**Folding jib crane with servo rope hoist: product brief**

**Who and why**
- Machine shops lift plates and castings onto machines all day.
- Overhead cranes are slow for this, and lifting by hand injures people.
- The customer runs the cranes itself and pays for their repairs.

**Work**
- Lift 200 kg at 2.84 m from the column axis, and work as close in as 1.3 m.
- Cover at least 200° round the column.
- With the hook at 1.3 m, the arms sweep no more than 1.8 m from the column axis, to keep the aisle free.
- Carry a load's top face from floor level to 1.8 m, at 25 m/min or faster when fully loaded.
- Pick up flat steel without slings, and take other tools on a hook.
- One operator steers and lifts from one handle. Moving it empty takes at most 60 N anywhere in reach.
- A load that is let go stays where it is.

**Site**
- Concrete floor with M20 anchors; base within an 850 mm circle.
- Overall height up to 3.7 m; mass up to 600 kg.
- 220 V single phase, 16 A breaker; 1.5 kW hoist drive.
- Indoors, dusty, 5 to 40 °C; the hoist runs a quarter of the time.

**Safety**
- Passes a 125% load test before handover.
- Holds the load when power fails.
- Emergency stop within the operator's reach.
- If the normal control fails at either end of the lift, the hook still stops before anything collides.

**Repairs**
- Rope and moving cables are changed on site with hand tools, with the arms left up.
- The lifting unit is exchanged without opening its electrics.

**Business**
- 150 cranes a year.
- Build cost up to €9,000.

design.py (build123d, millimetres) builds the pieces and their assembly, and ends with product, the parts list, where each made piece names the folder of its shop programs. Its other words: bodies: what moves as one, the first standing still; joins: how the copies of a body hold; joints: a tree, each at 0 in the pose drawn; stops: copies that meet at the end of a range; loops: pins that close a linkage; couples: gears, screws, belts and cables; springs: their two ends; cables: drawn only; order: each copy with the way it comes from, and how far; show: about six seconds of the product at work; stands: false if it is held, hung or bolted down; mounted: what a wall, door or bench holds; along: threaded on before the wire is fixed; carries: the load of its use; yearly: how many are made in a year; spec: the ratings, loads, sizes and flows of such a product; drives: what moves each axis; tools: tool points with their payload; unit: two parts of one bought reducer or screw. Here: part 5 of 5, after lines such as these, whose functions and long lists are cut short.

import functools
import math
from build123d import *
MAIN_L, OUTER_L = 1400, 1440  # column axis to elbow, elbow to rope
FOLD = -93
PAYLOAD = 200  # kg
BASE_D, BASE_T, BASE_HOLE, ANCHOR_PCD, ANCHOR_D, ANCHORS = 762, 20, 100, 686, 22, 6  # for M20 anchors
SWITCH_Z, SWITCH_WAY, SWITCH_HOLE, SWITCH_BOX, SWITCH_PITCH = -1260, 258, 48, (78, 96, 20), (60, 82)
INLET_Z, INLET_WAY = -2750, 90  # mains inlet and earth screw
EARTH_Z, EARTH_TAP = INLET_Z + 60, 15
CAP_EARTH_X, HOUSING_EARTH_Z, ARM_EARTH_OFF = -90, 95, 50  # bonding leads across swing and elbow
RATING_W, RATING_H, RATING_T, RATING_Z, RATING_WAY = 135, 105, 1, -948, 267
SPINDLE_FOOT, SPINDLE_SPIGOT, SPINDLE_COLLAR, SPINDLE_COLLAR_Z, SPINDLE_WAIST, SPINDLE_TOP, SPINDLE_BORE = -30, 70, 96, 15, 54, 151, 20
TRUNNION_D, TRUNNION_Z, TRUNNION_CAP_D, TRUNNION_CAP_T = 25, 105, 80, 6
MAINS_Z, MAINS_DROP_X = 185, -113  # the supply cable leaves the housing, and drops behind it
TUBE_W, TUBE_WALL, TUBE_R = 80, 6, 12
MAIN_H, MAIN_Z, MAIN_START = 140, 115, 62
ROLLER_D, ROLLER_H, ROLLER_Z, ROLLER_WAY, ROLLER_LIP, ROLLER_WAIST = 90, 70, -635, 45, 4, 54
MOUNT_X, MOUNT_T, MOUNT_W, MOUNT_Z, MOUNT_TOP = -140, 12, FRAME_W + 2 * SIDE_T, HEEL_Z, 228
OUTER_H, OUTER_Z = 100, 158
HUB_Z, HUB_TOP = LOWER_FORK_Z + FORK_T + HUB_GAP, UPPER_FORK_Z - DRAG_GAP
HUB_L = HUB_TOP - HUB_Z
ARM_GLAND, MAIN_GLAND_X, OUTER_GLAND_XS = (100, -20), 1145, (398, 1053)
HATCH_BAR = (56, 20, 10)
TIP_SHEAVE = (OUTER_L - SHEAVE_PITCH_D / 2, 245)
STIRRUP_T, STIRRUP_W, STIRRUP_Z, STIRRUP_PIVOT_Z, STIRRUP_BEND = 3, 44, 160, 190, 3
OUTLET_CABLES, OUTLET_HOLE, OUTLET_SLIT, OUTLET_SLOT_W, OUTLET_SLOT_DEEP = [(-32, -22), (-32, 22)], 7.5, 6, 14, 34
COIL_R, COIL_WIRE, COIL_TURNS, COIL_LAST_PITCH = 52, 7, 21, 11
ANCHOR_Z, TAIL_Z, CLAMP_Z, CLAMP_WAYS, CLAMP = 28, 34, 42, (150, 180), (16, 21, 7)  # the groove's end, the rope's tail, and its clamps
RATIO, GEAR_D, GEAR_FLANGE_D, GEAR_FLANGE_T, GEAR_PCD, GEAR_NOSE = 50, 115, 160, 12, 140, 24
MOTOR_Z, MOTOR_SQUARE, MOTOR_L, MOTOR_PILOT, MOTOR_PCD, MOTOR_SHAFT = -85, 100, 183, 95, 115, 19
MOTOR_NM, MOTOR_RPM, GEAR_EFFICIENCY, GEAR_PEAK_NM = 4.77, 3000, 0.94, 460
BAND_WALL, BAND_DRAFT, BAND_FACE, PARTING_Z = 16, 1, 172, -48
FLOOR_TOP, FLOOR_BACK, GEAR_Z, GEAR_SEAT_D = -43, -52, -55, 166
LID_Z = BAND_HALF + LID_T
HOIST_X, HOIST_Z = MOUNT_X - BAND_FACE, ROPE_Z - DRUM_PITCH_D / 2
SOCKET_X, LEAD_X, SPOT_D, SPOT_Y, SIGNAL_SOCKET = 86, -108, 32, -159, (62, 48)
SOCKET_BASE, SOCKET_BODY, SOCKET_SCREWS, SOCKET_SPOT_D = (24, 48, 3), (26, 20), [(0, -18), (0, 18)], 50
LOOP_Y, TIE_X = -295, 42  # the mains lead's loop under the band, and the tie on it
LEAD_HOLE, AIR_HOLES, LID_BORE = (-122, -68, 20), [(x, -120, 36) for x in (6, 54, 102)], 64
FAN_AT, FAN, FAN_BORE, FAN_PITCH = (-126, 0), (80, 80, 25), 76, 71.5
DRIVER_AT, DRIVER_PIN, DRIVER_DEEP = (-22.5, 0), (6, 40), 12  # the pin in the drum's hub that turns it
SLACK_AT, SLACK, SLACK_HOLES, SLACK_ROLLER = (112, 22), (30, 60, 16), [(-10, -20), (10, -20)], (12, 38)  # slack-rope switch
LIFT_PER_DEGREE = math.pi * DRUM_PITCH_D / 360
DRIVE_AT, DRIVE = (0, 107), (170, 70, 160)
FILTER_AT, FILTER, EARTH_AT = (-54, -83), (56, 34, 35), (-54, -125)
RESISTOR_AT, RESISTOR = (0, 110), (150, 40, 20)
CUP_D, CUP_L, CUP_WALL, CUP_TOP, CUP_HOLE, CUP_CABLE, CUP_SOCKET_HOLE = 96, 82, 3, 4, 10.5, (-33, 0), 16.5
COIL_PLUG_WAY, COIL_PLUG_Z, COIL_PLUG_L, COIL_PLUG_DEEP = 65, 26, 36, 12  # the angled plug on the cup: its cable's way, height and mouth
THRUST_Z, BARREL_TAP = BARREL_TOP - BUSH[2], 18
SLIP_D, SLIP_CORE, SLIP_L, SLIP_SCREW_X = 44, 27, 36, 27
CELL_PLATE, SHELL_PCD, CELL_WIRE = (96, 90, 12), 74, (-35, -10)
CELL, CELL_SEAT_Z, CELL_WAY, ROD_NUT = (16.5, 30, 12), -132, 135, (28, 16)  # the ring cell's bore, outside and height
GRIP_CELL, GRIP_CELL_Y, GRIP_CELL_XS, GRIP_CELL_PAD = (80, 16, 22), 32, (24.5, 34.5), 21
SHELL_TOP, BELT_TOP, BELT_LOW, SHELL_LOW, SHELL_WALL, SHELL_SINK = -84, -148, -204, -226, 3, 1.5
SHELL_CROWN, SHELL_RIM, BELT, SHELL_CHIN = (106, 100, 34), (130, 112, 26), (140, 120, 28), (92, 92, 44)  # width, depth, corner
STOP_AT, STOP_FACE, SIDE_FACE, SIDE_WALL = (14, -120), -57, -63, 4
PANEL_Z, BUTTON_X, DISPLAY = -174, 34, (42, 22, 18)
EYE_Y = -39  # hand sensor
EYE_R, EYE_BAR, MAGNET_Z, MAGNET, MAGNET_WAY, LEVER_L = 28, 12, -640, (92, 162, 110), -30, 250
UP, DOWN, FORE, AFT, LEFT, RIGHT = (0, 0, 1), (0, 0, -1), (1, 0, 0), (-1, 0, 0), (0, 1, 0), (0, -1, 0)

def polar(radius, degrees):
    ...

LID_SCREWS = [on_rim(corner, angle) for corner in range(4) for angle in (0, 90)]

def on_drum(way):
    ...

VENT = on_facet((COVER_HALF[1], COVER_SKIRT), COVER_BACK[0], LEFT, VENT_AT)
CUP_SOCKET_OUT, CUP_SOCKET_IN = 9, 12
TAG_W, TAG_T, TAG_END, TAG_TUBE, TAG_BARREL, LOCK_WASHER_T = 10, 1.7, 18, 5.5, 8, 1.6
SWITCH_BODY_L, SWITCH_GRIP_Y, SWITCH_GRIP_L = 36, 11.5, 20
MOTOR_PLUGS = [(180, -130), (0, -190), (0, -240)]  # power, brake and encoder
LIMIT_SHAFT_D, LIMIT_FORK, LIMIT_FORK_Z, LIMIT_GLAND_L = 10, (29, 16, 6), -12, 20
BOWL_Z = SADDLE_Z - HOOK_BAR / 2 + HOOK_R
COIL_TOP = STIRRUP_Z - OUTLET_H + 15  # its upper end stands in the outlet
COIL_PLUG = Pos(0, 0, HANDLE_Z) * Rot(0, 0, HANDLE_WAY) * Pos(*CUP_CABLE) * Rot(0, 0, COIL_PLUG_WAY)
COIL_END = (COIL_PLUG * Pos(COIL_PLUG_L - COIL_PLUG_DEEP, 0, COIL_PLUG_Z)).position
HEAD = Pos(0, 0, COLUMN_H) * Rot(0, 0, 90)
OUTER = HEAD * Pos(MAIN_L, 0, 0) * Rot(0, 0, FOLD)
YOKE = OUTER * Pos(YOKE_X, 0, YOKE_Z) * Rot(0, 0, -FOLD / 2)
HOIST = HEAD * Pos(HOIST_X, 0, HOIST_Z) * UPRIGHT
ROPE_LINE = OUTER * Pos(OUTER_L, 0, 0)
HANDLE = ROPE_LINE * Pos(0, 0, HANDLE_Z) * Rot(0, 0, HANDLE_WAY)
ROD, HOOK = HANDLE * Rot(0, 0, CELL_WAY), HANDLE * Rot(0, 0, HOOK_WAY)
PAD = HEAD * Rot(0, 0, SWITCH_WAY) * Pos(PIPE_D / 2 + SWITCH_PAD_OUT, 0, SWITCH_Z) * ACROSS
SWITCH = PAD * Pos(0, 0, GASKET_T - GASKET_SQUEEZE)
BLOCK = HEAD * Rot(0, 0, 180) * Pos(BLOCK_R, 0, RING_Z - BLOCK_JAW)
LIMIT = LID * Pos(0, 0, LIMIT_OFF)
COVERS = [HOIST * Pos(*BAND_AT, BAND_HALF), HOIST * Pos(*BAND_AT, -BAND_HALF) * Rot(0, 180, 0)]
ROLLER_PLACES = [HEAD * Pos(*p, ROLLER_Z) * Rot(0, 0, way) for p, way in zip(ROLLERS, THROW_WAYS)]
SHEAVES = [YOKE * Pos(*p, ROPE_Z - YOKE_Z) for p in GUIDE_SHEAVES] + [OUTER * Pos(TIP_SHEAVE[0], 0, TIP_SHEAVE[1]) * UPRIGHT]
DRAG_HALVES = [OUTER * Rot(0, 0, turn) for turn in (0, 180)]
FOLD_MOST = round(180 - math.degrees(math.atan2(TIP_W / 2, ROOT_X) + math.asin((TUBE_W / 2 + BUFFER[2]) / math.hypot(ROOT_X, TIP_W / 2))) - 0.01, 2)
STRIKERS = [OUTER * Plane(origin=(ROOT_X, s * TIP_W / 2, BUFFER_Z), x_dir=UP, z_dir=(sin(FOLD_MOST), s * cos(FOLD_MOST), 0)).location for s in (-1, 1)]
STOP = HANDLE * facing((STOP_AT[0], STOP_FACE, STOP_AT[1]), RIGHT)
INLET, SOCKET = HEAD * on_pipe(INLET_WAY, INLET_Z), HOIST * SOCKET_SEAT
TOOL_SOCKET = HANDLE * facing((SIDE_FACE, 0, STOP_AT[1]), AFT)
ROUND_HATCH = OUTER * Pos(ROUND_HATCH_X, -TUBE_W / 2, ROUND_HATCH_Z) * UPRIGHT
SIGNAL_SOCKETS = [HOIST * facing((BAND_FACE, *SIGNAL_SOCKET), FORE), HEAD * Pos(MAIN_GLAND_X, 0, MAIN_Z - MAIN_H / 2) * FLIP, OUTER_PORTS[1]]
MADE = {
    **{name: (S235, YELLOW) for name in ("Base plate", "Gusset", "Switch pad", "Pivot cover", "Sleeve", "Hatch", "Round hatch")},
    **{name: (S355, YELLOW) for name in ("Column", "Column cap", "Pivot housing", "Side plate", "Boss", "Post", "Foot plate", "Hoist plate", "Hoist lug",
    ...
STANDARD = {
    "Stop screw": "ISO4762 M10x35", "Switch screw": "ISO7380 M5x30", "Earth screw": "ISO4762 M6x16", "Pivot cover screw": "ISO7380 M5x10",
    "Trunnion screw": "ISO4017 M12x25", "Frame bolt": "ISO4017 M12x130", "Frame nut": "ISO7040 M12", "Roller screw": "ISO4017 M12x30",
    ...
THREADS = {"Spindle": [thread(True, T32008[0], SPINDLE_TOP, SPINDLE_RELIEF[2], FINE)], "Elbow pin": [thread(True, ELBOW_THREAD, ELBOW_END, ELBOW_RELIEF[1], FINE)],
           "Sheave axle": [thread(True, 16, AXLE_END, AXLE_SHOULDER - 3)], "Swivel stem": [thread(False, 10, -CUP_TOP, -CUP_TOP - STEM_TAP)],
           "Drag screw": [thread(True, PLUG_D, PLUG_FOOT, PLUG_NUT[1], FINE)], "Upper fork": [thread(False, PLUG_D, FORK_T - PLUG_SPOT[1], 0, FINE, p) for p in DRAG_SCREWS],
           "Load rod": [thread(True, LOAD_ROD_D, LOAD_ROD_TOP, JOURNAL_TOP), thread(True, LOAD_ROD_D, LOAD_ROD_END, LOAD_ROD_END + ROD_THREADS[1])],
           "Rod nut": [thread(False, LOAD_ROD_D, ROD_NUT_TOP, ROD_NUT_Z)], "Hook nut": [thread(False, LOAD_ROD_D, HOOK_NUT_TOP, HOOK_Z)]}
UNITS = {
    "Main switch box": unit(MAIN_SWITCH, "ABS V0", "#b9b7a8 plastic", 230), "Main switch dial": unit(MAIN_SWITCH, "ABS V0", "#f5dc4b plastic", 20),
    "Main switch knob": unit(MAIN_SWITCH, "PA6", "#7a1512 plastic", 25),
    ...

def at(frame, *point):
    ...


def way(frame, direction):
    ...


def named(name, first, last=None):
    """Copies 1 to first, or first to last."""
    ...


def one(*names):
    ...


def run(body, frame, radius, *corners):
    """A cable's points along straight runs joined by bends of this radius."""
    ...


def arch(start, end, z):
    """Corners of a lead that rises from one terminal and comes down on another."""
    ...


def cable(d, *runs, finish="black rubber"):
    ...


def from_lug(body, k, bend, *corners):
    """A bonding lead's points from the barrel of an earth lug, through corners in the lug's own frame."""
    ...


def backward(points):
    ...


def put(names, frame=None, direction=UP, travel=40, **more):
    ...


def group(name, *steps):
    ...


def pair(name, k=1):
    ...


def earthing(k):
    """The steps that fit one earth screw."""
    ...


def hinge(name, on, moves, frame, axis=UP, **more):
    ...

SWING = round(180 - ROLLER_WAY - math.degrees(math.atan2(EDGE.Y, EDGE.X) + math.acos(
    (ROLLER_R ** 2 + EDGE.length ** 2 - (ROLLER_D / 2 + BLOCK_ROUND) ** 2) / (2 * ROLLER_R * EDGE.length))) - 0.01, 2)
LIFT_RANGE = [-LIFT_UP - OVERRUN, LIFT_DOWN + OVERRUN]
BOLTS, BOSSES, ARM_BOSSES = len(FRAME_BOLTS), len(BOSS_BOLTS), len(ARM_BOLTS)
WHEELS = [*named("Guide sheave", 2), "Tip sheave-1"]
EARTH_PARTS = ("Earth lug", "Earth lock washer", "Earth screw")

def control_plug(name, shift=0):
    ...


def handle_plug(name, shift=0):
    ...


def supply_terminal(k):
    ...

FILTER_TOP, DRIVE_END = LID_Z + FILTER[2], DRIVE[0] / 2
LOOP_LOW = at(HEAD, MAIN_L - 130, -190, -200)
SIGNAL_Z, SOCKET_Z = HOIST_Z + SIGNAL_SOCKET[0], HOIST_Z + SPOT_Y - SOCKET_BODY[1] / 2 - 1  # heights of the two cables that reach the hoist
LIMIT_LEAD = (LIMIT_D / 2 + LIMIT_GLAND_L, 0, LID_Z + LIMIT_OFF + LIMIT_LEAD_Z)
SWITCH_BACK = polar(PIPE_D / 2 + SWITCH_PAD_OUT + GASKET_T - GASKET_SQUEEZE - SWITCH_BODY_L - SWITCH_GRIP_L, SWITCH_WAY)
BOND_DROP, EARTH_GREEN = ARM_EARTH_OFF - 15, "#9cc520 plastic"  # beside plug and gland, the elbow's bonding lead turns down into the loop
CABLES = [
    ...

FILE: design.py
    cable(8.5, run("frame", HEAD, 30, (*SWITCH_BACK, SWITCH_Z + SWITCH_GRIP_Y), (0, 0, SWITCH_Z + SWITCH_GRIP_Y), (0, 0, SPINDLE_FOOT)),
          run("head", HEAD, 28, (0, 0, SPINDLE_TOP), (0, 0, MAINS_Z), (MAINS_DROP_X, 0, MAINS_Z), (MAINS_DROP_X, 0, SOCKET_Z), (HOIST_X + SOCKET_X + 25, 0, SOCKET_Z))),
    cable(8.5, run("head", HOIST, 40, (SOCKET_X, SPOT_Y - SOCKET_BODY[1] - 74, 0), (SOCKET_X, LOOP_Y, 0), (TIE_X - 10, LOOP_Y, 0)),
          run("head", HOIST, 70, (TIE_X - 20, LOOP_Y, 0), (-62, LOOP_Y, 0), (LEAD_X - 20, LOOP_Y + 50, 0), (LEAD_X - 4, SPOT_Y - 46, 0)),
          run("head", HOIST, 27, (LEAD_X, SPOT_Y - 28, 0), (LEAD_X, -115, 0), (*LEAD_HOLE[:2], 20), *arch((*LEAD_HOLE[:2], 40), (FILTER_AT[0] - 10, FILTER_AT[1], FILTER_TOP), 156)[1:])),
    cable(7, run("head", HOIST, 24, (-40, FILTER_AT[1], FILTER_TOP), (-40, FILTER_AT[1], 170), (-40, 0, 211), (-40, DRIVE_AT[1] - DRIVE[1] / 2 - 8, 211))),
    cable(5, run("head", HOIST, 16, *arch((FILTER_AT[0], FILTER_AT[1] + 8, FILTER_TOP), supply_terminal(1), 143))),
    cable(5, run("head", HOIST, 15, *arch((FILTER_AT[0], FILTER_AT[1] - 10, FILTER_TOP), (EARTH_AT[0] + 50, EARTH_AT[1], LID_Z + TAG_TUBE / 2), 140),
                 (EARTH_AT[0] + TAG_END, EARTH_AT[1], LID_Z + TAG_TUBE / 2)), finish=EARTH_GREEN),
    cable(3.6, from_lug("frame", 1, 0, (EARTH_Z - INLET_Z - 13, 0, TAG_TUBE / 2)), finish=EARTH_GREEN),
    cable(3.6, from_lug("frame", 3, 12, (TAG_END + 14, 0, TAG_TUBE / 2), (TAG_END + 14, 70, 10)),
          [["head", at(HEAD, -85, 85, 40), way(HEAD, (-0.6, 0, 0.8))]],
          backward(from_lug("head", 4, 14, (TAG_END + 22, 0, TAG_TUBE / 2), (TAG_END + 22, -45, 25))), finish=EARTH_GREEN),
    cable(3.6, from_lug("head", 5, 12, (BOND_DROP, 0, TAG_TUBE / 2), (BOND_DROP, 0, 30), (ARM_EARTH_OFF - 6, 0, 60)),
          [["head", [*LOOP_LOW[:2], LOOP_LOW[2] - 6], way(HEAD, (0.5, -0.86, 0))]],
          backward(from_lug("outer", 6, 12, (BOND_DROP, 0, TAG_TUBE / 2), (BOND_DROP, 0, 24), (ARM_EARTH_OFF - 7, 0, 46)))),
    cable(4, run("head", HOIST, 14, *arch(supply_terminal(4), control_plug("supply"), 153))),
    cable(9, run("head", HOIST, 30, (-DRIVE_END, 92, 141), (-129, 92, 141), (-129, 92, MOTOR_PLUGS[0][1]), (-129, 0, MOTOR_PLUGS[0][1]), (-66, 0, MOTOR_PLUGS[0][1]))),
    cable(5, run("head", HOIST, 16, (-DRIVE_END, 101, 116), (-120, 101, 116), (-120, 101, -100), (-65, 101, -100), (-65, 101, FLOOR_BACK - RESISTOR[2]))),
    cable(6, run("head", HOIST, 20, (DRIVE_END, 104, 151), (120, 104, 151), (120, 104, -150), (100, 45, MOTOR_PLUGS[2][1]), (100, 0, MOTOR_PLUGS[2][1]), (66, 0, MOTOR_PLUGS[2][1]))),
    cable(4, run("head", HOIST, 14, *arch(control_plug("brake"), (133, 102, -130), 166), (133, 0, MOTOR_PLUGS[1][1]), (66, 0, MOTOR_PLUGS[1][1]))),
    cable(6, run("head", HOIST, 19, control_plug("drive"), (*control_plug("drive")[:2], 201), (control_plug("drive")[0], 90, 201), (DRIVE_END, 90, 201))),
    cable(5, run("head", HOIST, 16, LIMIT_LEAD, (80, 0, LIMIT_LEAD[2]), (*control_plug("limits")[:2], LIMIT_LEAD[2]), control_plug("limits"))),
    cable(3, run("head", HOIST, 10, (SLACK_AT[0], SLACK_AT[1] - SLACK[1] / 2, FLOOR_TOP + 8), *arch((SLACK_AT[0], AIR_HOLES[2][1] + 4, FLOOR_TOP + 8), control_plug("slack"), 125))),
    cable(2.5, run("head", HOIST, 10, (-118, FAN[1] / 2, -65), (-118, 89, -65), (-118, 89, 106), (-100, 66, 106), (-55, 66, 106), (-55, -55, 106), (20, -55, 126),
                   (*control_plug("fan")[:2], 126), control_plug("fan"))),
    cable(6, run("head", HOIST, 19, *arch(control_plug("handle"), (118, 88, SIGNAL_SOCKET[1]), 140), (BAND_FACE - 19, *SIGNAL_SOCKET))),
    cable(COIL_WIRE, run("head", HEAD, 28, (MOUNT_X + 40, -SIGNAL_SOCKET[1], SIGNAL_Z), (0, -SIGNAL_SOCKET[1], SIGNAL_Z), (*ARM_GLAND, SIGNAL_Z), (*ARM_GLAND, MAIN_Z),
                         (MAIN_GLAND_X, 0, MAIN_Z), (MAIN_GLAND_X, 0, MAIN_Z - MAIN_H / 2 + 19))),
    cable(COIL_WIRE, run("head", SIGNAL_SOCKETS[1], 0, (0, 0, 40), (0, 0, 52)),
          [["head", LOOP_LOW, way(HEAD, (0.5, -0.86, 0))]],
          run("outer", OUTER, 22, (OUTER_GLAND_XS[0], 0, 70), (OUTER_GLAND_XS[0], 0, OUTER_Z), (OUTER_GLAND_XS[1], 0, OUTER_Z), (OUTER_GLAND_XS[1], 0, OUTER_Z - OUTER_H / 2 + 19))),

    cable(COIL_WIRE, run("outer", SIGNAL_SOCKETS[2], 0, (0, 0, 40), (0, 0, 52)),  # the coiled cable's straight tail
          run("outer", OUTER, 80, (OUTER_GLAND_XS[1], 0, 30), (OUTER_GLAND_XS[1], 0, -135), (OUTER_L - 95, 10, -35), (OUTER_L + OUTLET_CABLES[1][0], OUTLET_CABLES[1][1], 30),
              (OUTER_L + OUTLET_CABLES[1][0], OUTLET_CABLES[1][1], 85)),
          run("outer", ROPE_LINE, 21.5, *arch((*OUTLET_CABLES[1], COIL_TOP), (*OUTLET_CABLES[0], COIL_TOP), STIRRUP_Z - 6))),
    *[cable(2, run("hanger", HANDLE, 0, (CUP_CABLE[0] + 6, y, 2 - CUP_SOCKET_IN), (-SLIP_CORE / 2, y, 2 - CUP_SOCKET_IN))) for y in (-1.2, 1.2)],
    cable(4, run("handle", HANDLE, 12, (*polar(SLIP_D / 2, 196), -35), (*CELL_WIRE, -35), (*CELL_WIRE, -150), (*handle_plug("line")[:2], -175), handle_plug("line"))),
    cable(3, run("handle", HANDLE, 10, (*polar(CELL[1] / 2, CELL_WAY), -126), (*polar(28, CELL_WAY), -126), (*polar(28, CELL_WAY), -155),
                 (*handle_plug("load")[:2], -175), handle_plug("load"))),
    cable(2, run("handle", HANDLE, 7, (-GRIP_CELL[0] / 2, 28, -126), (-48, 28, -126), (-46, 26, -158), (*handle_plug("grip")[:2], -158), handle_plug("grip"))),
    cable(3, run("handle", HANDLE, 10, (STOP_AT[0] + 5.5, STOP_FACE + 30, STOP_AT[1]), (36, STOP_FACE + 30, STOP_AT[1]), (*handle_plug("stop")[:2], -170), handle_plug("stop"))),
    cable(2, run("handle", HANDLE, 7, (0, DISPLAY[2] - BELT[1] / 2, PANEL_Z), (*handle_plug("panel")[:2], PANEL_Z), handle_plug("panel"))),
    *[cable(1.2, run("handle", HANDLE, 4, (s * BUTTON_X, 18 - BELT[1] / 2, PANEL_Z + 2 * k), (s * BUTTON_X, -33, PANEL_Z + 2 * k),
                     (*handle_plug("panel", (7 - k) * s)[:2], PANEL_Z - 8 + 2 * k), handle_plug("panel", (7 - k) * s))) for s in (-1, 1) for k in (-1, 1)],
    cable(1.5, run("handle", HANDLE, 5, *arch((0, EYE_Y, SHELL_LOW + 14), handle_plug("panel", -2), -190))),
    cable(2, run("handle", HANDLE, 7, (SIDE_FACE + 14, 0, STOP_AT[1]), (-41, 0, STOP_AT[1]), (-43, -18, -150), (*handle_plug("tool")[:2], -178), handle_plug("tool"))),
]

ORDER = [
    put("Base plate-1"), put("Column-1", HEAD), put(named("Gusset", ANCHORS), HEAD), put("Roller ring-1", HEAD, UP, 700),
    group("cap", put("Column cap-1"), put("Spindle-1", HEAD)), put("@cap", HEAD), put("Switch pad-1", PAD),
    put("Rating plate-1", HEAD, (*polar(1, RATING_WAY), 0)), put("Spindle liner-1", HEAD, UP, 200), put("Switch gasket-1", PAD),
    put(one("Main switch box", "Main switch dial", "Main switch knob"), SWITCH, UP, 70), put(named("Switch screw", 4), SWITCH),
    put("Mains inlet-1", INLET), *earthing(1), *earthing(3),
    put("Stop block-1", BLOCK, FORE), put(named("Stop screw", 2), HEAD, DOWN),
    group("pivot", put("Pivot housing-1"), put(one("Large taper cup", "Large taper cone"), HEAD, DOWN), put("Pivot seal-1", HEAD, DOWN),
          put(one("Small taper cup", "Small taper cone"), HEAD, UP, 90), put("Pivot gland-1", HEAD, AFT), *earthing(4)),
    *[group(f"roller {k}", put(f"Roller-{k}"), put(pair("Roller bearing", 2 * k - 1), HEAD, DOWN), put(pair("Roller bearing", 2 * k), HEAD),
            put(f"Roller pin-{k}", HEAD, UP, 80), put(f"Roller circlip-{k}", HEAD, DOWN)) for k in (1, 2)],
    group("post", put("Foot plate-1"), put("Post-1", HEAD), put(named("Boss", ARM_BOSSES + 1, BOSSES), HEAD, LEFT, 100),
          put("@roller 1", HEAD, DOWN), put("@roller 2", HEAD, DOWN), put(named("End washer", 2), HEAD), put(named("Roller screw", 2), HEAD)),
    group("main arm", put("Main arm-1"), put(named("Boss", ARM_BOSSES), HEAD, LEFT, 100), put("Elbow hub-1", HEAD, FORE), put("Hub circlip-1", HEAD, UP, 90),
          put("Distance sleeve-1", HEAD, DOWN, 90), put("Distance sleeve-2", HEAD, UP, 90),
          put(["Elbow taper cup-1", "Elbow taper cone-1"], HEAD, DOWN), put(["Elbow taper cup-2", "Elbow taper cone-2"], HEAD),
          put("Lip seal-1", HEAD, DOWN), put("Lip seal-2", HEAD), put("Seal ring-1", HEAD, DOWN), *earthing(5),
          put("Buffer-1", HEAD, RIGHT), put("Buffer-2", HEAD, LEFT), put("Signal gland-1", HEAD), put("Signal socket-2", HEAD, DOWN),
          put("Hatch-1", HEAD, RIGHT), put(named("Hatch screw", 2), HEAD, RIGHT)),
    # The head is built lying on its near side plate in a squaring jig, with the bolts standing up through it, and is then lowered over the spindle
    group("head", put("Side plate-1"), put(named("Boss washer", BOSSES), HEAD, RIGHT), put(named("Boss bolt", BOSSES) + named("Frame bolt", BOLTS), HEAD, RIGHT, 150),
          put(named("Sleeve", BOLTS), HEAD, LEFT, 130), put("@pivot", HEAD, LEFT, 120), put("@post", HEAD, LEFT, 260), put("@main arm", HEAD, LEFT, 150),
          put("Side plate-2", HEAD, LEFT, 50), put(named("Boss washer", BOSSES + 1, 2 * BOSSES), HEAD, LEFT), put(named("Boss nut", BOSSES) + named("Frame nut", BOLTS), HEAD, LEFT),
          *[put(f"Trunnion {name}-{k}", HEAD, side) for k, side in ((1, RIGHT), (2, LEFT)) for name in ("cap", "screw")]),
    put("@head", HEAD, UP, 850), put("Spindle nut-1", HEAD, UP, 70), put("Pivot cover-1", HEAD), put(named("Pivot cover screw", 2), HEAD),
    group("swing drag", put("Swing leaf-1"), put("Swing lining-1", HEAD, AFT)), put("@swing drag", HEAD, FORE), put(named("Swing leaf screw", 2), HEAD, DOWN),
    *[group(f"sheave {k}", put(name), put(pair("Sheave bearing", k), SHEAVES[k - 1], DOWN), put(f"Sheave circlip-{k}", SHEAVES[k - 1], DOWN))
      for k, name in enumerate(WHEELS, 1)],
    group("tip sheave", put("@sheave 3"), put("Axle spacer-1", OUTER, RIGHT), put("Axle spacer-2", OUTER, LEFT)),
    group("outlet", put("Stirrup-1"), put("Outlet-1", OUTER, DOWN), put(named("Outlet screw", 2), OUTER, DOWN, 70), put(named("Outlet nut", 2), OUTER),
          put("Bell mouth-1", OUTER, DOWN, 50), put("Mouth screw-1", OUTER, FORE), put("Bumper-1", OUTER, DOWN)),
    group("outer arm", put("Outer arm-1"), put("Back plate-1", OUTER, AFT), put("Root plate-1", OUTER, RIGHT), put("Root plate-2", OUTER, LEFT),
          put("Slope plate-1", OUTER, DOWN, 90), put("Lower fork-1", OUTER, DOWN), put("Upper fork-1", OUTER),
          put("Cheek-1", OUTER, RIGHT), put("Cheek-2", OUTER, LEFT), put("Slope plate-2", OUTER, DOWN, 90), put("End plate-1", OUTER, FORE),
          *[put(f"Striker-{k}", p, DOWN) for k, p in enumerate(STRIKERS, 1)], put(["Signal gland-2", "Signal socket-3"], OUTER, DOWN), *earthing(6),
          put("Hatch bar-1", turn={"at": at(ROUND_HATCH, -HATCH_BAR[0] / 2, 0, -TUBE_WALL), "axis": way(OUTER, UP), "angle": 90},
              path=[way(OUTER, ((HATCH_BAR[0] + HATCH_BAR[2]) / 2, 0, 0)), way(OUTER, (0, -TUBE_W, 0))]),
          put("Round hatch-1", OUTER, RIGHT), put("Round hatch screw-1", OUTER, RIGHT),
          put("Rope keeper-1", OUTER, UP, 130), put(named("Keeper screw", 2), OUTER, FORE),
          put("@tip sheave", OUTER, UP, 140), put(named("Axle shim", 2), OUTER, UP, 100), put("Sheave axle-1", OUTER, RIGHT, 130),
          put("Axle washer-1", OUTER, LEFT), put("Axle nut-1", OUTER, LEFT),
          put("@outlet", OUTER, DOWN, 60), put("Stirrup screw-1", OUTER, RIGHT), put("Stirrup screw-2", OUTER, LEFT),
          put("Stirrup nut-1", OUTER, LEFT, 15), put("Stirrup nut-2", OUTER, RIGHT, 15)),
    group("elbow pin", put("Elbow pin-1"), put("Elbow key-1", OUTER, LEFT), put("Yoke bush-1", HEAD)),
    put("@outer arm", OUTER, FORE, 250), put("@elbow pin", HEAD, UP, 270), put("Elbow nut-1", HEAD, DOWN, 50), put("Elbow nut-2", HEAD, DOWN),
    *[step for k, half in enumerate(DRAG_HALVES, 1) for step in (
        group(f"drag {k}", put(f"Drag plate-{k}"), put(f"Drag lining-{k}", HEAD, DOWN)), put(f"@drag {k}", half, LEFT, 70))],
    put(named("Drag spring", 4), HEAD), put(named("Drag screw", 4), HEAD), put(named("Drag nut", 4), HEAD),
    put("Yoke washer-1", HEAD), put("Sheave yoke-1", HEAD), put("Yoke screw-1", HEAD, UP, 60),
    put(named("Sheave post", 2), HEAD), put("@sheave 1", HEAD), put("@sheave 2", HEAD), put(named("Post washer", 2), HEAD), put(named("Post screw", 2), HEAD, UP, 50),
    group("bracket", put("Hoist plate-1"), put(named("Hoist lug", 2), HEAD, FORE)),
    group("drum", put("Drum-1"), put("Driver pin-1", HOIST),
          *[step for k, w in enumerate(CLAMP_WAYS, 1) for step in (put(f"Rope clamp-{k}", HOIST * on_drum(w)), put(f"Clamp screw-{k}", HOIST * on_drum(w)))]),
    group("gearbox", put(one("Gearbox case", "Gearbox input", "Gearbox output")), put("Drum key-1", HOIST, FORE)),
    group("hoist", put("Hoist frame-1"), put(named("Lid dowel", 2), HOIST),
          put("@gearbox", HOIST, DOWN, 140), put(named("Gearbox screw", 4), HOIST, DOWN),
          put(one("Motor stator", "Motor rotor"), HOIST, DOWN, 60), put(named("Motor screw", 4), HOIST, DOWN),
          put("Drum guard-1", HOIST, UP, 140), put(named("Guard screw", 4), HOIST, UP, 130),
          put(one("Slack switch", "Slack lever"), HOIST, UP, 130), put(named("Slack switch screw", 2), HOIST, UP, 130),
          put("@drum", HOIST, UP, 140), put("Drum washer-1", HOIST), put("Drum screw-1", HOIST),
          put("Mains gland-1", HEAD, DOWN), put("Signal socket-1", HEAD, FORE),
          put("Hoist lid-1", HOIST, UP, 60), put(named("Lid screw", len(LID_SCREWS)), HOIST),
          put(one("Fan frame", "Fan rotor"), HOIST, DOWN), put(named("Fan screw", 4), HOIST, DOWN),
          put(named("Standoff", 4), HOIST), put("Control board-1", HOIST), put(named("Board screw", 4), HOIST),
          put(one("Mains filter", "Servo drive", "Power supply"), HOIST), put(named("Case screw", 4) + named("Supply screw", 2), HOIST),
          *earthing(2), put(named("Limit standoff", 4), HOIST), put(one("Limit switch", "Limit fork"), HOIST, UP, 150), put(named("Limit screw", 4), HOIST),
          put("Brake resistor-1", HOIST, DOWN), put(named("Case screw", 5, 6), HOIST, DOWN),
          put("@bracket", HEAD, FORE), put(named("Mount screw", 4), HEAD, FORE), put("Rope hatch-1", HEAD), put(named("Rope hatch screw", 2), HEAD),
          put("Lug screw-3", HEAD, RIGHT), put("Lug screw-4", HEAD, LEFT)),
    put("@hoist", HEAD, UP, 220), put(named("Lug shim", 2), HEAD, UP, 90), put("Lug screw-1", HEAD, RIGHT), put("Lug screw-2", HEAD, LEFT),
    *[step for k, cover in enumerate(COVERS) for fours in [(4 * k + 1, 4 * k + 4)] for step in (
        group(f"cover {k + 1}", put(f"Hoist cover-{k + 1}"), put(f"Vent grille-{k + 1}", cover * VENT),
              put(named("Grille screw", *fours), cover * VENT), put(named("Grille nut", *fours), cover * VENT, DOWN, 15)),
        put(f"@cover {k + 1}", cover, UP, 240), put(named("Cover screw", *fours), cover))],
    put("Cover panel-1", HEAD, AFT), put("Type plate-1", HOIST), put("Mains socket-1", SOCKET), put(named("Socket screw", 2), SOCKET),
    put("Mains plug-1", SOCKET), put("Cable tie-1", in_place="tied"), put("Mains coupler-1", INLET),
    *[put(f"Signal plug-{k}", p) for k, p in enumerate(SIGNAL_SOCKETS, 1)],
    group("belt", put("Handle belt-1"), put(named("Push button", 2) + ["Display-1"], HANDLE, RIGHT), put(named("Button nut", 2), HANDLE, LEFT, 22)),
    group("lower shell", put("Lower shell-1"), put("Hand sensor-1", HANDLE, DOWN), put("Handle board-1", HANDLE), put(named("Handle board screw", 4), HANDLE)),
    # The thrust bearing comes apart: its shaft washer is pressed on while the stem stands on its head, and the other race is laid on after
    group("stem", put("Swivel stem-1"), put("Thrust washer-1", HANDLE, UP, 80), put("Thrust race-1", HANDLE, UP, 80)),
    group("swivel", put("Swivel barrel-1"), put("Swivel bush-1", HANDLE), put("@stem", HANDLE, DOWN, 100),
          put(one("Slip ring body", "Slip ring core"), HANDLE, UP, 60), put(named("Slip ring screw", 2), HANDLE)),
    group("cell", put("Cell housing-1"), put("Rod bush-1", HANDLE, DOWN), put("Rod bush-2", HANDLE, UP, 60), put("Load cell-1", HANDLE),
          put("Load rod-1", HANDLE, DOWN, 140), put("Rod nut-1", HANDLE), put("Rod pin-1", ROD, FORE)),
    group("cup", put("Swivel cup-1"), put("Cup socket-1", HANDLE, DOWN, 100), put("Cup socket nut-1", HANDLE)),
    group("grip arm", put("Grip arm-1"), put("Grip tube-1", HANDLE, DOWN)),
    group("handle", put("Upper shell-1"), put(named("Shell insert", 4), HANDLE, DOWN), put("Cell plate-1", HANDLE, DOWN, 80),
          put(named("Crown screw", 4), HANDLE), put("@swivel", HANDLE), put("@cell", HANDLE, DOWN, 70), put(named("Barrel screw", 4), HANDLE, DOWN, 70),
          put(one("Stop button body", "Stop button head"), STOP), put("Stop button nut-1", STOP, DOWN, 15),
          put("Stop button contacts-1", path=[way(STOP, (0, 0, -2)), way(HANDLE, (0, 0, -60))]),
          put("Tool socket-1", TOOL_SOCKET), put("Tool socket nut-1", TOOL_SOCKET, DOWN, 15),
          put("Overload stud-1", HANDLE, DOWN, 70), put("Stud nut-1", HANDLE, DOWN, 70), put("Overload nut-1", HANDLE, DOWN),
          put("Cell block-1", HANDLE, DOWN, 70), put("Grip cell-1", HANDLE, DOWN, 50), put(named("Cell screw", 2), HANDLE, DOWN, 70),
          put("@grip arm", HANDLE, DOWN, 300), put(named("Grip arm screw", 2), HANDLE, DOWN), put("Overload nut-2", HANDLE, DOWN),
          put("@belt", HANDLE, DOWN, 290), put("@lower shell", HANDLE, DOWN, 240), put(named("Shell screw", 4), HANDLE, DOWN, 80),
          put("Grip-1", HANDLE, DOWN, 210), put("Grip screw-1", HANDLE, AFT), put("Grip screw-2", HANDLE, FORE),
          put("Hook nut-1", HANDLE, DOWN), put(one("Hook", "Hook latch"), HANDLE, DOWN), put(named("Hook pin", 2), ROD, FORE),
          put("@cup", HANDLE, UP, 90), put("Terminal nut-1", HANDLE), put("Rope terminal-1", HANDLE),
          put("Terminal pin-1", HANDLE, RIGHT, 70)),
    group("coil", put("Coiled cable-1"), put("Coil plug-1", ROPE_LINE * COIL_PLUG, AFT, COIL_PLUG_DEEP + 1)), put("@coil", HANDLE, DOWN), put("@handle", HANDLE, DOWN, 80),
    put(one("Magnet eye", "Magnet", "Magnet lever", "Lever grip"), turn={"at": at(HOOK, 0, 0, BOWL_Z), "axis": way(HOOK, FORE), "angle": -90},
        path=[way(HOOK, (0, 0, 23)), way(HOOK, (0, -80, 0))]),
]

WELDS = [("Base plate-1", "Column-1"), *[(g, to) for g in named("Gusset", ANCHORS) for to in one("Base plate", "Column")], ("Roller ring-1", "Column-1"),
         ("Column cap-1", "Column-1"), ("Spindle-1", "Column cap-1"), ("Switch pad-1", "Column-1"), ("Post-1", "Foot plate-1"), ("Main arm-1", "Elbow hub-1"),
         *[(boss, "Main arm-1" if k < ARM_BOSSES else "Post-1") for k, boss in enumerate(named("Boss", BOSSES))],
         *[(lug, "Hoist plate-1") for lug in named("Hoist lug", 2)],
         *[(side, to) for side in named("Root plate", 2) for to in one("Outer arm", "Back plate", "Slope plate", "Lower fork", "Upper fork")],
         *[("Back plate-1", to) for to in one("Lower fork", "Upper fork", "Outer arm")], ("Upper fork-1", "Outer arm-1"),
         *[(f"Striker-{k}", to) for k in (1, 2) for to in (f"Root plate-{k}", "Back plate-1")], ("Grip tube-1", "Grip arm-1"),
         *[(cheek, to) for cheek in named("Cheek", 2) for to in ("Outer arm-1", "Slope plate-2", "End plate-1")]]  # MAG fillet welds
PRESSED = [*[(name, "Pivot housing-1") for name in one("Large taper cup", "Small taper cup", "Pivot seal")], ("Spindle liner-1", "Spindle-1"),
           *[(name, "Elbow pin-1") for name in one("Elbow key", "Yoke bush")], *[(name, "Elbow hub-1") for name in named("Elbow taper cup", 2) + named("Lip seal", 2)],
           *[(f"Roller bearing {side}-{k}", f"{to}-{(k + 1) // 2}") for k in (1, 2, 3, 4) for side, to in (("inner", "Roller pin"), ("outer", "Roller"))],
           *[(f"Sheave bearing outer-{k}", name) for k, name in enumerate(WHEELS, 1)], *[(bush, "Cell housing-1") for bush in named("Rod bush", 2)],
           *[(pin, "Hoist frame-1") for pin in named("Lid dowel", 2)], ("Driver pin-1", "Drum-1"),
           ("Swivel bush-1", "Swivel barrel-1"), ("Thrust washer-1", "Swivel stem-1"), ("Terminal pin-1", "Rope terminal-1"),
           ("Rod pin-1", "Load rod-1"), ("Hook pin-1", "Load rod-1"), ("Hook pin-2", "Hook-1"),
           *[(insert, "Upper shell-1") for insert in named("Shell insert", 4)]]  # the inserts are knurled and melted in
GLUED = [("Rating plate-1", "Column-1"), ("Bumper-1", "Outlet-1"), ("Cover panel-1", "Hoist cover-1"),
         ("Type plate-1", "Hoist cover-1"), ("Hand sensor-1", "Lower shell-1"), ("Swing lining-1", "Swing leaf-1"), *zip(named("Drag lining", 2), named("Drag plate", 2))]

product = {
    "name": "Articulated jib crane with servo rope hoist",
    "yearly": 150,
    "pieces": {**{name: {"folder": name.lower().replace(" ", "_"), "material": material, "finish": finish, **({"threads": THREADS[name]} if name in THREADS else {})}
                  for name, (material, finish) in MADE.items()},
               **{name: {"bought": size} for name, size in STANDARD.items()}, **UNITS},
    "bodies": {
        "frame": one("Base plate", "Column", "Spindle", "Large taper cone", "Small taper cone", "Spindle nut"),
        "head": [*one("Pivot housing", "Large taper cup", "Small taper cup", "Pivot seal", "Pivot cover", "Pivot gland", "Post", "Foot plate", "Swing leaf", "Swing lining", "Main arm", "Elbow hub",
                      "Hub circlip", "Hatch", "Signal gland", "Hoist plate", "Rope hatch", "Hoist frame", "Hoist lid", "Gearbox case", "Motor stator", "Drum guard",
                      "Limit switch", "Slack switch", "Slack lever", "Fan frame", "Fan rotor", "Servo drive", "Power supply",
                      "Mains filter", "Brake resistor", "Control board", "Mains gland", "Mains socket", "Mains plug", "Cable tie", "Type plate", "Cover panel"),
                 *[f"{name}-{k}" for name in EARTH_PARTS for k in (2, 4, 5)],
                 *[c for name, count in {"Elbow taper cup": 2, "Lip seal": 2, "Pivot cover screw": 2, "Side plate": 2, "Trunnion cap": 2, "Trunnion screw": 2,
                                         "Sleeve": BOLTS, "Frame bolt": BOLTS, "Frame nut": BOLTS, "Boss": BOSSES, "Boss bolt": BOSSES, "Boss nut": BOSSES,
                                         "Boss washer": 2 * BOSSES, "Roller pin": 2, "Roller bearing inner": 4, "End washer": 2,
                                         "Roller circlip": 2, "Roller screw": 2, "Swing leaf screw": 2, "Distance sleeve": 2, "Buffer": 2, "Hatch screw": 2, "Signal socket": 2,
                                         "Signal plug": 2, "Hoist lug": 2, "Lug shim": 2, "Lug screw": 4, "Mount screw": 4, "Lid screw": len(LID_SCREWS), "Lid dowel": 2,
                                         "Gearbox screw": 4, "Motor screw": 4, "Guard screw": 4, "Limit standoff": 4, "Limit screw": 4, "Slack switch screw": 2,
                                         "Fan screw": 4, "Case screw": 6, "Supply screw": 2, "Standoff": 4, "Board screw": 4, "Socket screw": 2, "Hoist cover": 2,
                                         "Cover screw": 8, "Vent grille": 2, "Grille screw": 8, "Grille nut": 8, "Rope hatch screw": 2}.items() for c in named(name, count)]],
        **{f"roller {k}": [f"Roller-{k}", *named("Roller bearing outer", 2 * k - 1, 2 * k)] for k in (1, 2)},
        "drum": [*one("Drum", "Gearbox output", "Drum key", "Drum washer", "Drum screw", "Driver pin"), *named("Rope clamp", 2), *named("Clamp screw", 2)],
        "rotor": one("Motor rotor", "Gearbox input"),
        "limit": one("Limit fork"),
        "outer": [*one("Elbow pin", "Elbow key", "Seal ring", "Yoke bush", "Yoke washer", "Yoke screw", "Lower fork", "Upper fork", "Outer arm", "Back plate",
                       "End plate", "Rope keeper", "Round hatch", "Round hatch screw", "Hatch bar", "Sheave axle", "Axle washer",
                       "Axle nut", "Stirrup", "Outlet", "Bell mouth", "Mouth screw", "Bumper", "Coiled cable"),
                  "Signal gland-2", "Signal socket-3", "Signal plug-3", "Sheave bearing inner-3", *[f"{name}-6" for name in EARTH_PARTS],
                  *[c for name in ("Drag spring", "Drag screw", "Drag nut") for c in named(name, 4)],
                  *[c for name in ("Elbow taper cone", "Drag plate", "Drag lining", "Elbow nut", "Root plate", "Striker", "Slope plate", "Cheek", "Keeper screw", "Axle spacer", "Axle shim",
                                   "Stirrup screw", "Stirrup nut", "Outlet screw", "Outlet nut") for c in named(name, 2)]],
        "yoke": ["Sheave yoke-1", *[c for name in ("Sheave post", "Sheave bearing inner", "Post washer", "Post screw") for c in named(name, 2)]],
        **{f"sheave {k}": [name, f"Sheave bearing outer-{k}", f"Sheave circlip-{k}"] for k, name in enumerate(WHEELS, 1)},
        "hanger": one("Rope terminal", "Terminal nut", "Terminal pin", "Swivel cup", "Cup socket", "Cup socket nut", "Coil plug", "Swivel stem", "Thrust washer", "Slip ring core"),
        "handle": [*one("Thrust race", "Swivel bush", "Swivel barrel", "Slip ring body", "Cell plate", "Cell housing", "Load cell", "Load rod", "Rod nut", "Rod pin",
                        "Cell block", "Grip cell", "Grip arm", "Grip tube", "Grip", "Overload stud", "Stud nut", "Upper shell", "Handle belt", "Lower shell",
                        "Stop button body", "Stop button head", "Stop button nut", "Stop button contacts", "Tool socket", "Tool socket nut", "Display",
                        "Hand sensor", "Handle board", "Hook nut", "Hook", "Hook latch", "Magnet eye", "Magnet", "Magnet lever", "Lever grip"),
                   *[c for name in ("Slip ring screw", "Push button", "Button nut", "Rod bush", "Cell screw", "Grip arm screw", "Overload nut", "Grip screw", "Hook pin")
                     for c in named(name, 2)],
                   *[c for name in ("Barrel screw", "Crown screw", "Shell insert", "Shell screw", "Handle board screw") for c in named(name, 4)]],
    },
    "joins": [*[[*p, "weld"] for p in WELDS], *[[*p, "press"] for p in PRESSED], *[[*p, "glue"] for p in GLUED],
              ["Display-1", "Handle belt-1", "snap"],
              ["Hook latch-1", "Hook-1", "crimp"],
              ["Magnet eye-1", "Hook-1", "linked"]],
    "joints": [
        hinge("swing", "frame", "head", HEAD * Pos(0, 0, TRUNNION_Z), range=[-SWING, SWING], holds_by=one("Swing lining", "Roller ring")),
        hinge("elbow", "head", "outer", OUTER * Pos(0, 0, HUB_Z + HUB_L / 2), range=[-FOLD_MOST - FOLD, FOLD_MOST - FOLD], holds_by=one("Drag lining", "Elbow hub")),
        hinge("yoke", "outer", "yoke", YOKE),
        hinge("drum", "head", "drum", HOIST, DOWN, range=[round(lift / LIFT_PER_DEGREE) for lift in LIFT_RANGE]),
        {"name": "lift", "type": "cord", "on": "outer", "moves": "hanger", "at": at(ROPE_LINE, 0, 0, TIP_SHEAVE[1]), "axis": list(DOWN), "range": LIFT_RANGE},
        hinge("swivel", "hanger", "handle", HANDLE * Pos(0, 0, THRUST_Z)),
        hinge("rotor", "head", "rotor", HOIST * Pos(0, 0, MOTOR_Z), DOWN),
        hinge("limit", "head", "limit", LIMIT * Pos(0, 0, 8), DOWN),
        *[hinge(f"roller {k}", "head", f"roller {k}", p * Pos(0, 0, ROLLER_H / 2)) for k, p in enumerate(ROLLER_PLACES, 1)],
        *[hinge(f"sheave {k}", on, f"sheave {k}", p) for k, (on, p) in enumerate(zip(("yoke", "yoke", "outer"), SHEAVES), 1)],
    ],
    "stops": [{"joint": "swing", "at": -SWING, "between": ["Roller-1", "Stop block-1"]}, {"joint": "swing", "at": SWING, "between": ["Roller-2", "Stop block-1"]},
              {"joint": "elbow", "at": -FOLD_MOST - FOLD, "between": ["Striker-1", "Buffer-1"]}, {"joint": "elbow", "at": FOLD_MOST - FOLD, "between": ["Striker-2", "Buffer-2"]}],
    "loops": [{"between": ["limit", "drum"], "type": "slot", "at": at(LIMIT, *DRIVER_AT, LIMIT_FORK_Z + LIMIT_FORK[2] / 2), "axis": way(HOIST, UP), "along": way(HOIST, FORE)}],
    "couples": [{"follows": "lift", "drive": "drum", "ratio": LIFT_PER_DEGREE, "drum": "Drum-1"},
                {"follows": "yoke", "drive": "elbow", "ratio": -0.5, "cable": True},
                {"follows": "rotor", "drive": "drum", "ratio": RATIO, "between": one("Gearbox input", "Gearbox output"), "unit": True}],
    "springs": [{"copy": "Coiled cable-1", "from": ["outer", at(ROPE_LINE, *OUTLET_CABLES[0], COIL_TOP)], "to": ["hanger", at(ROPE_LINE, *COIL_END)]}],
    "drives": [{"joint": "drum", "by": one("Motor stator", "Motor rotor"), "rated": round(MOTOR_NM * RATIO * GEAR_EFFICIENCY), "peak": GEAR_PEAK_NM,
                "speed": MOTOR_RPM * 6 / RATIO, "brake": True}],
    "tools": [{"on": "Magnet-1", "at": at(HANDLE, 0, 0, MAGNET_Z - MAGNET[2]), "payload_kg": PAYLOAD}],
    "carries": [{"on": ["Hook-1"], "newtons": round(PAYLOAD * 9.81)}],
    "cables": CABLES,
    "order": ORDER,
    "show": [{"move": {"drum": 950}, "seconds": 1.2}, {"move": {"drum": -30}, "seconds": 1.3}, {"move": {"swing": -70, "elbow": 75, "swivel": 120}, "seconds": 1.8},
             {"move": {"drum": 700}, "seconds": 1.2}, {"move": {"drum": 0, "swing": 0, "elbow": 0, "swivel": 0}, "seconds": 1.8}],
    "stands": False,
    "mounted": ["Base plate-1"],
    "spec": {"grams": 525000, "volts": 220, "watts": 1500,
             "flows": [{"of": "air", "in": at(COVERS[0] * VENT, 0, 0, -1), "out": at(COVERS[1] * VENT, 0, 0, -1), "bore": 15}]},
}
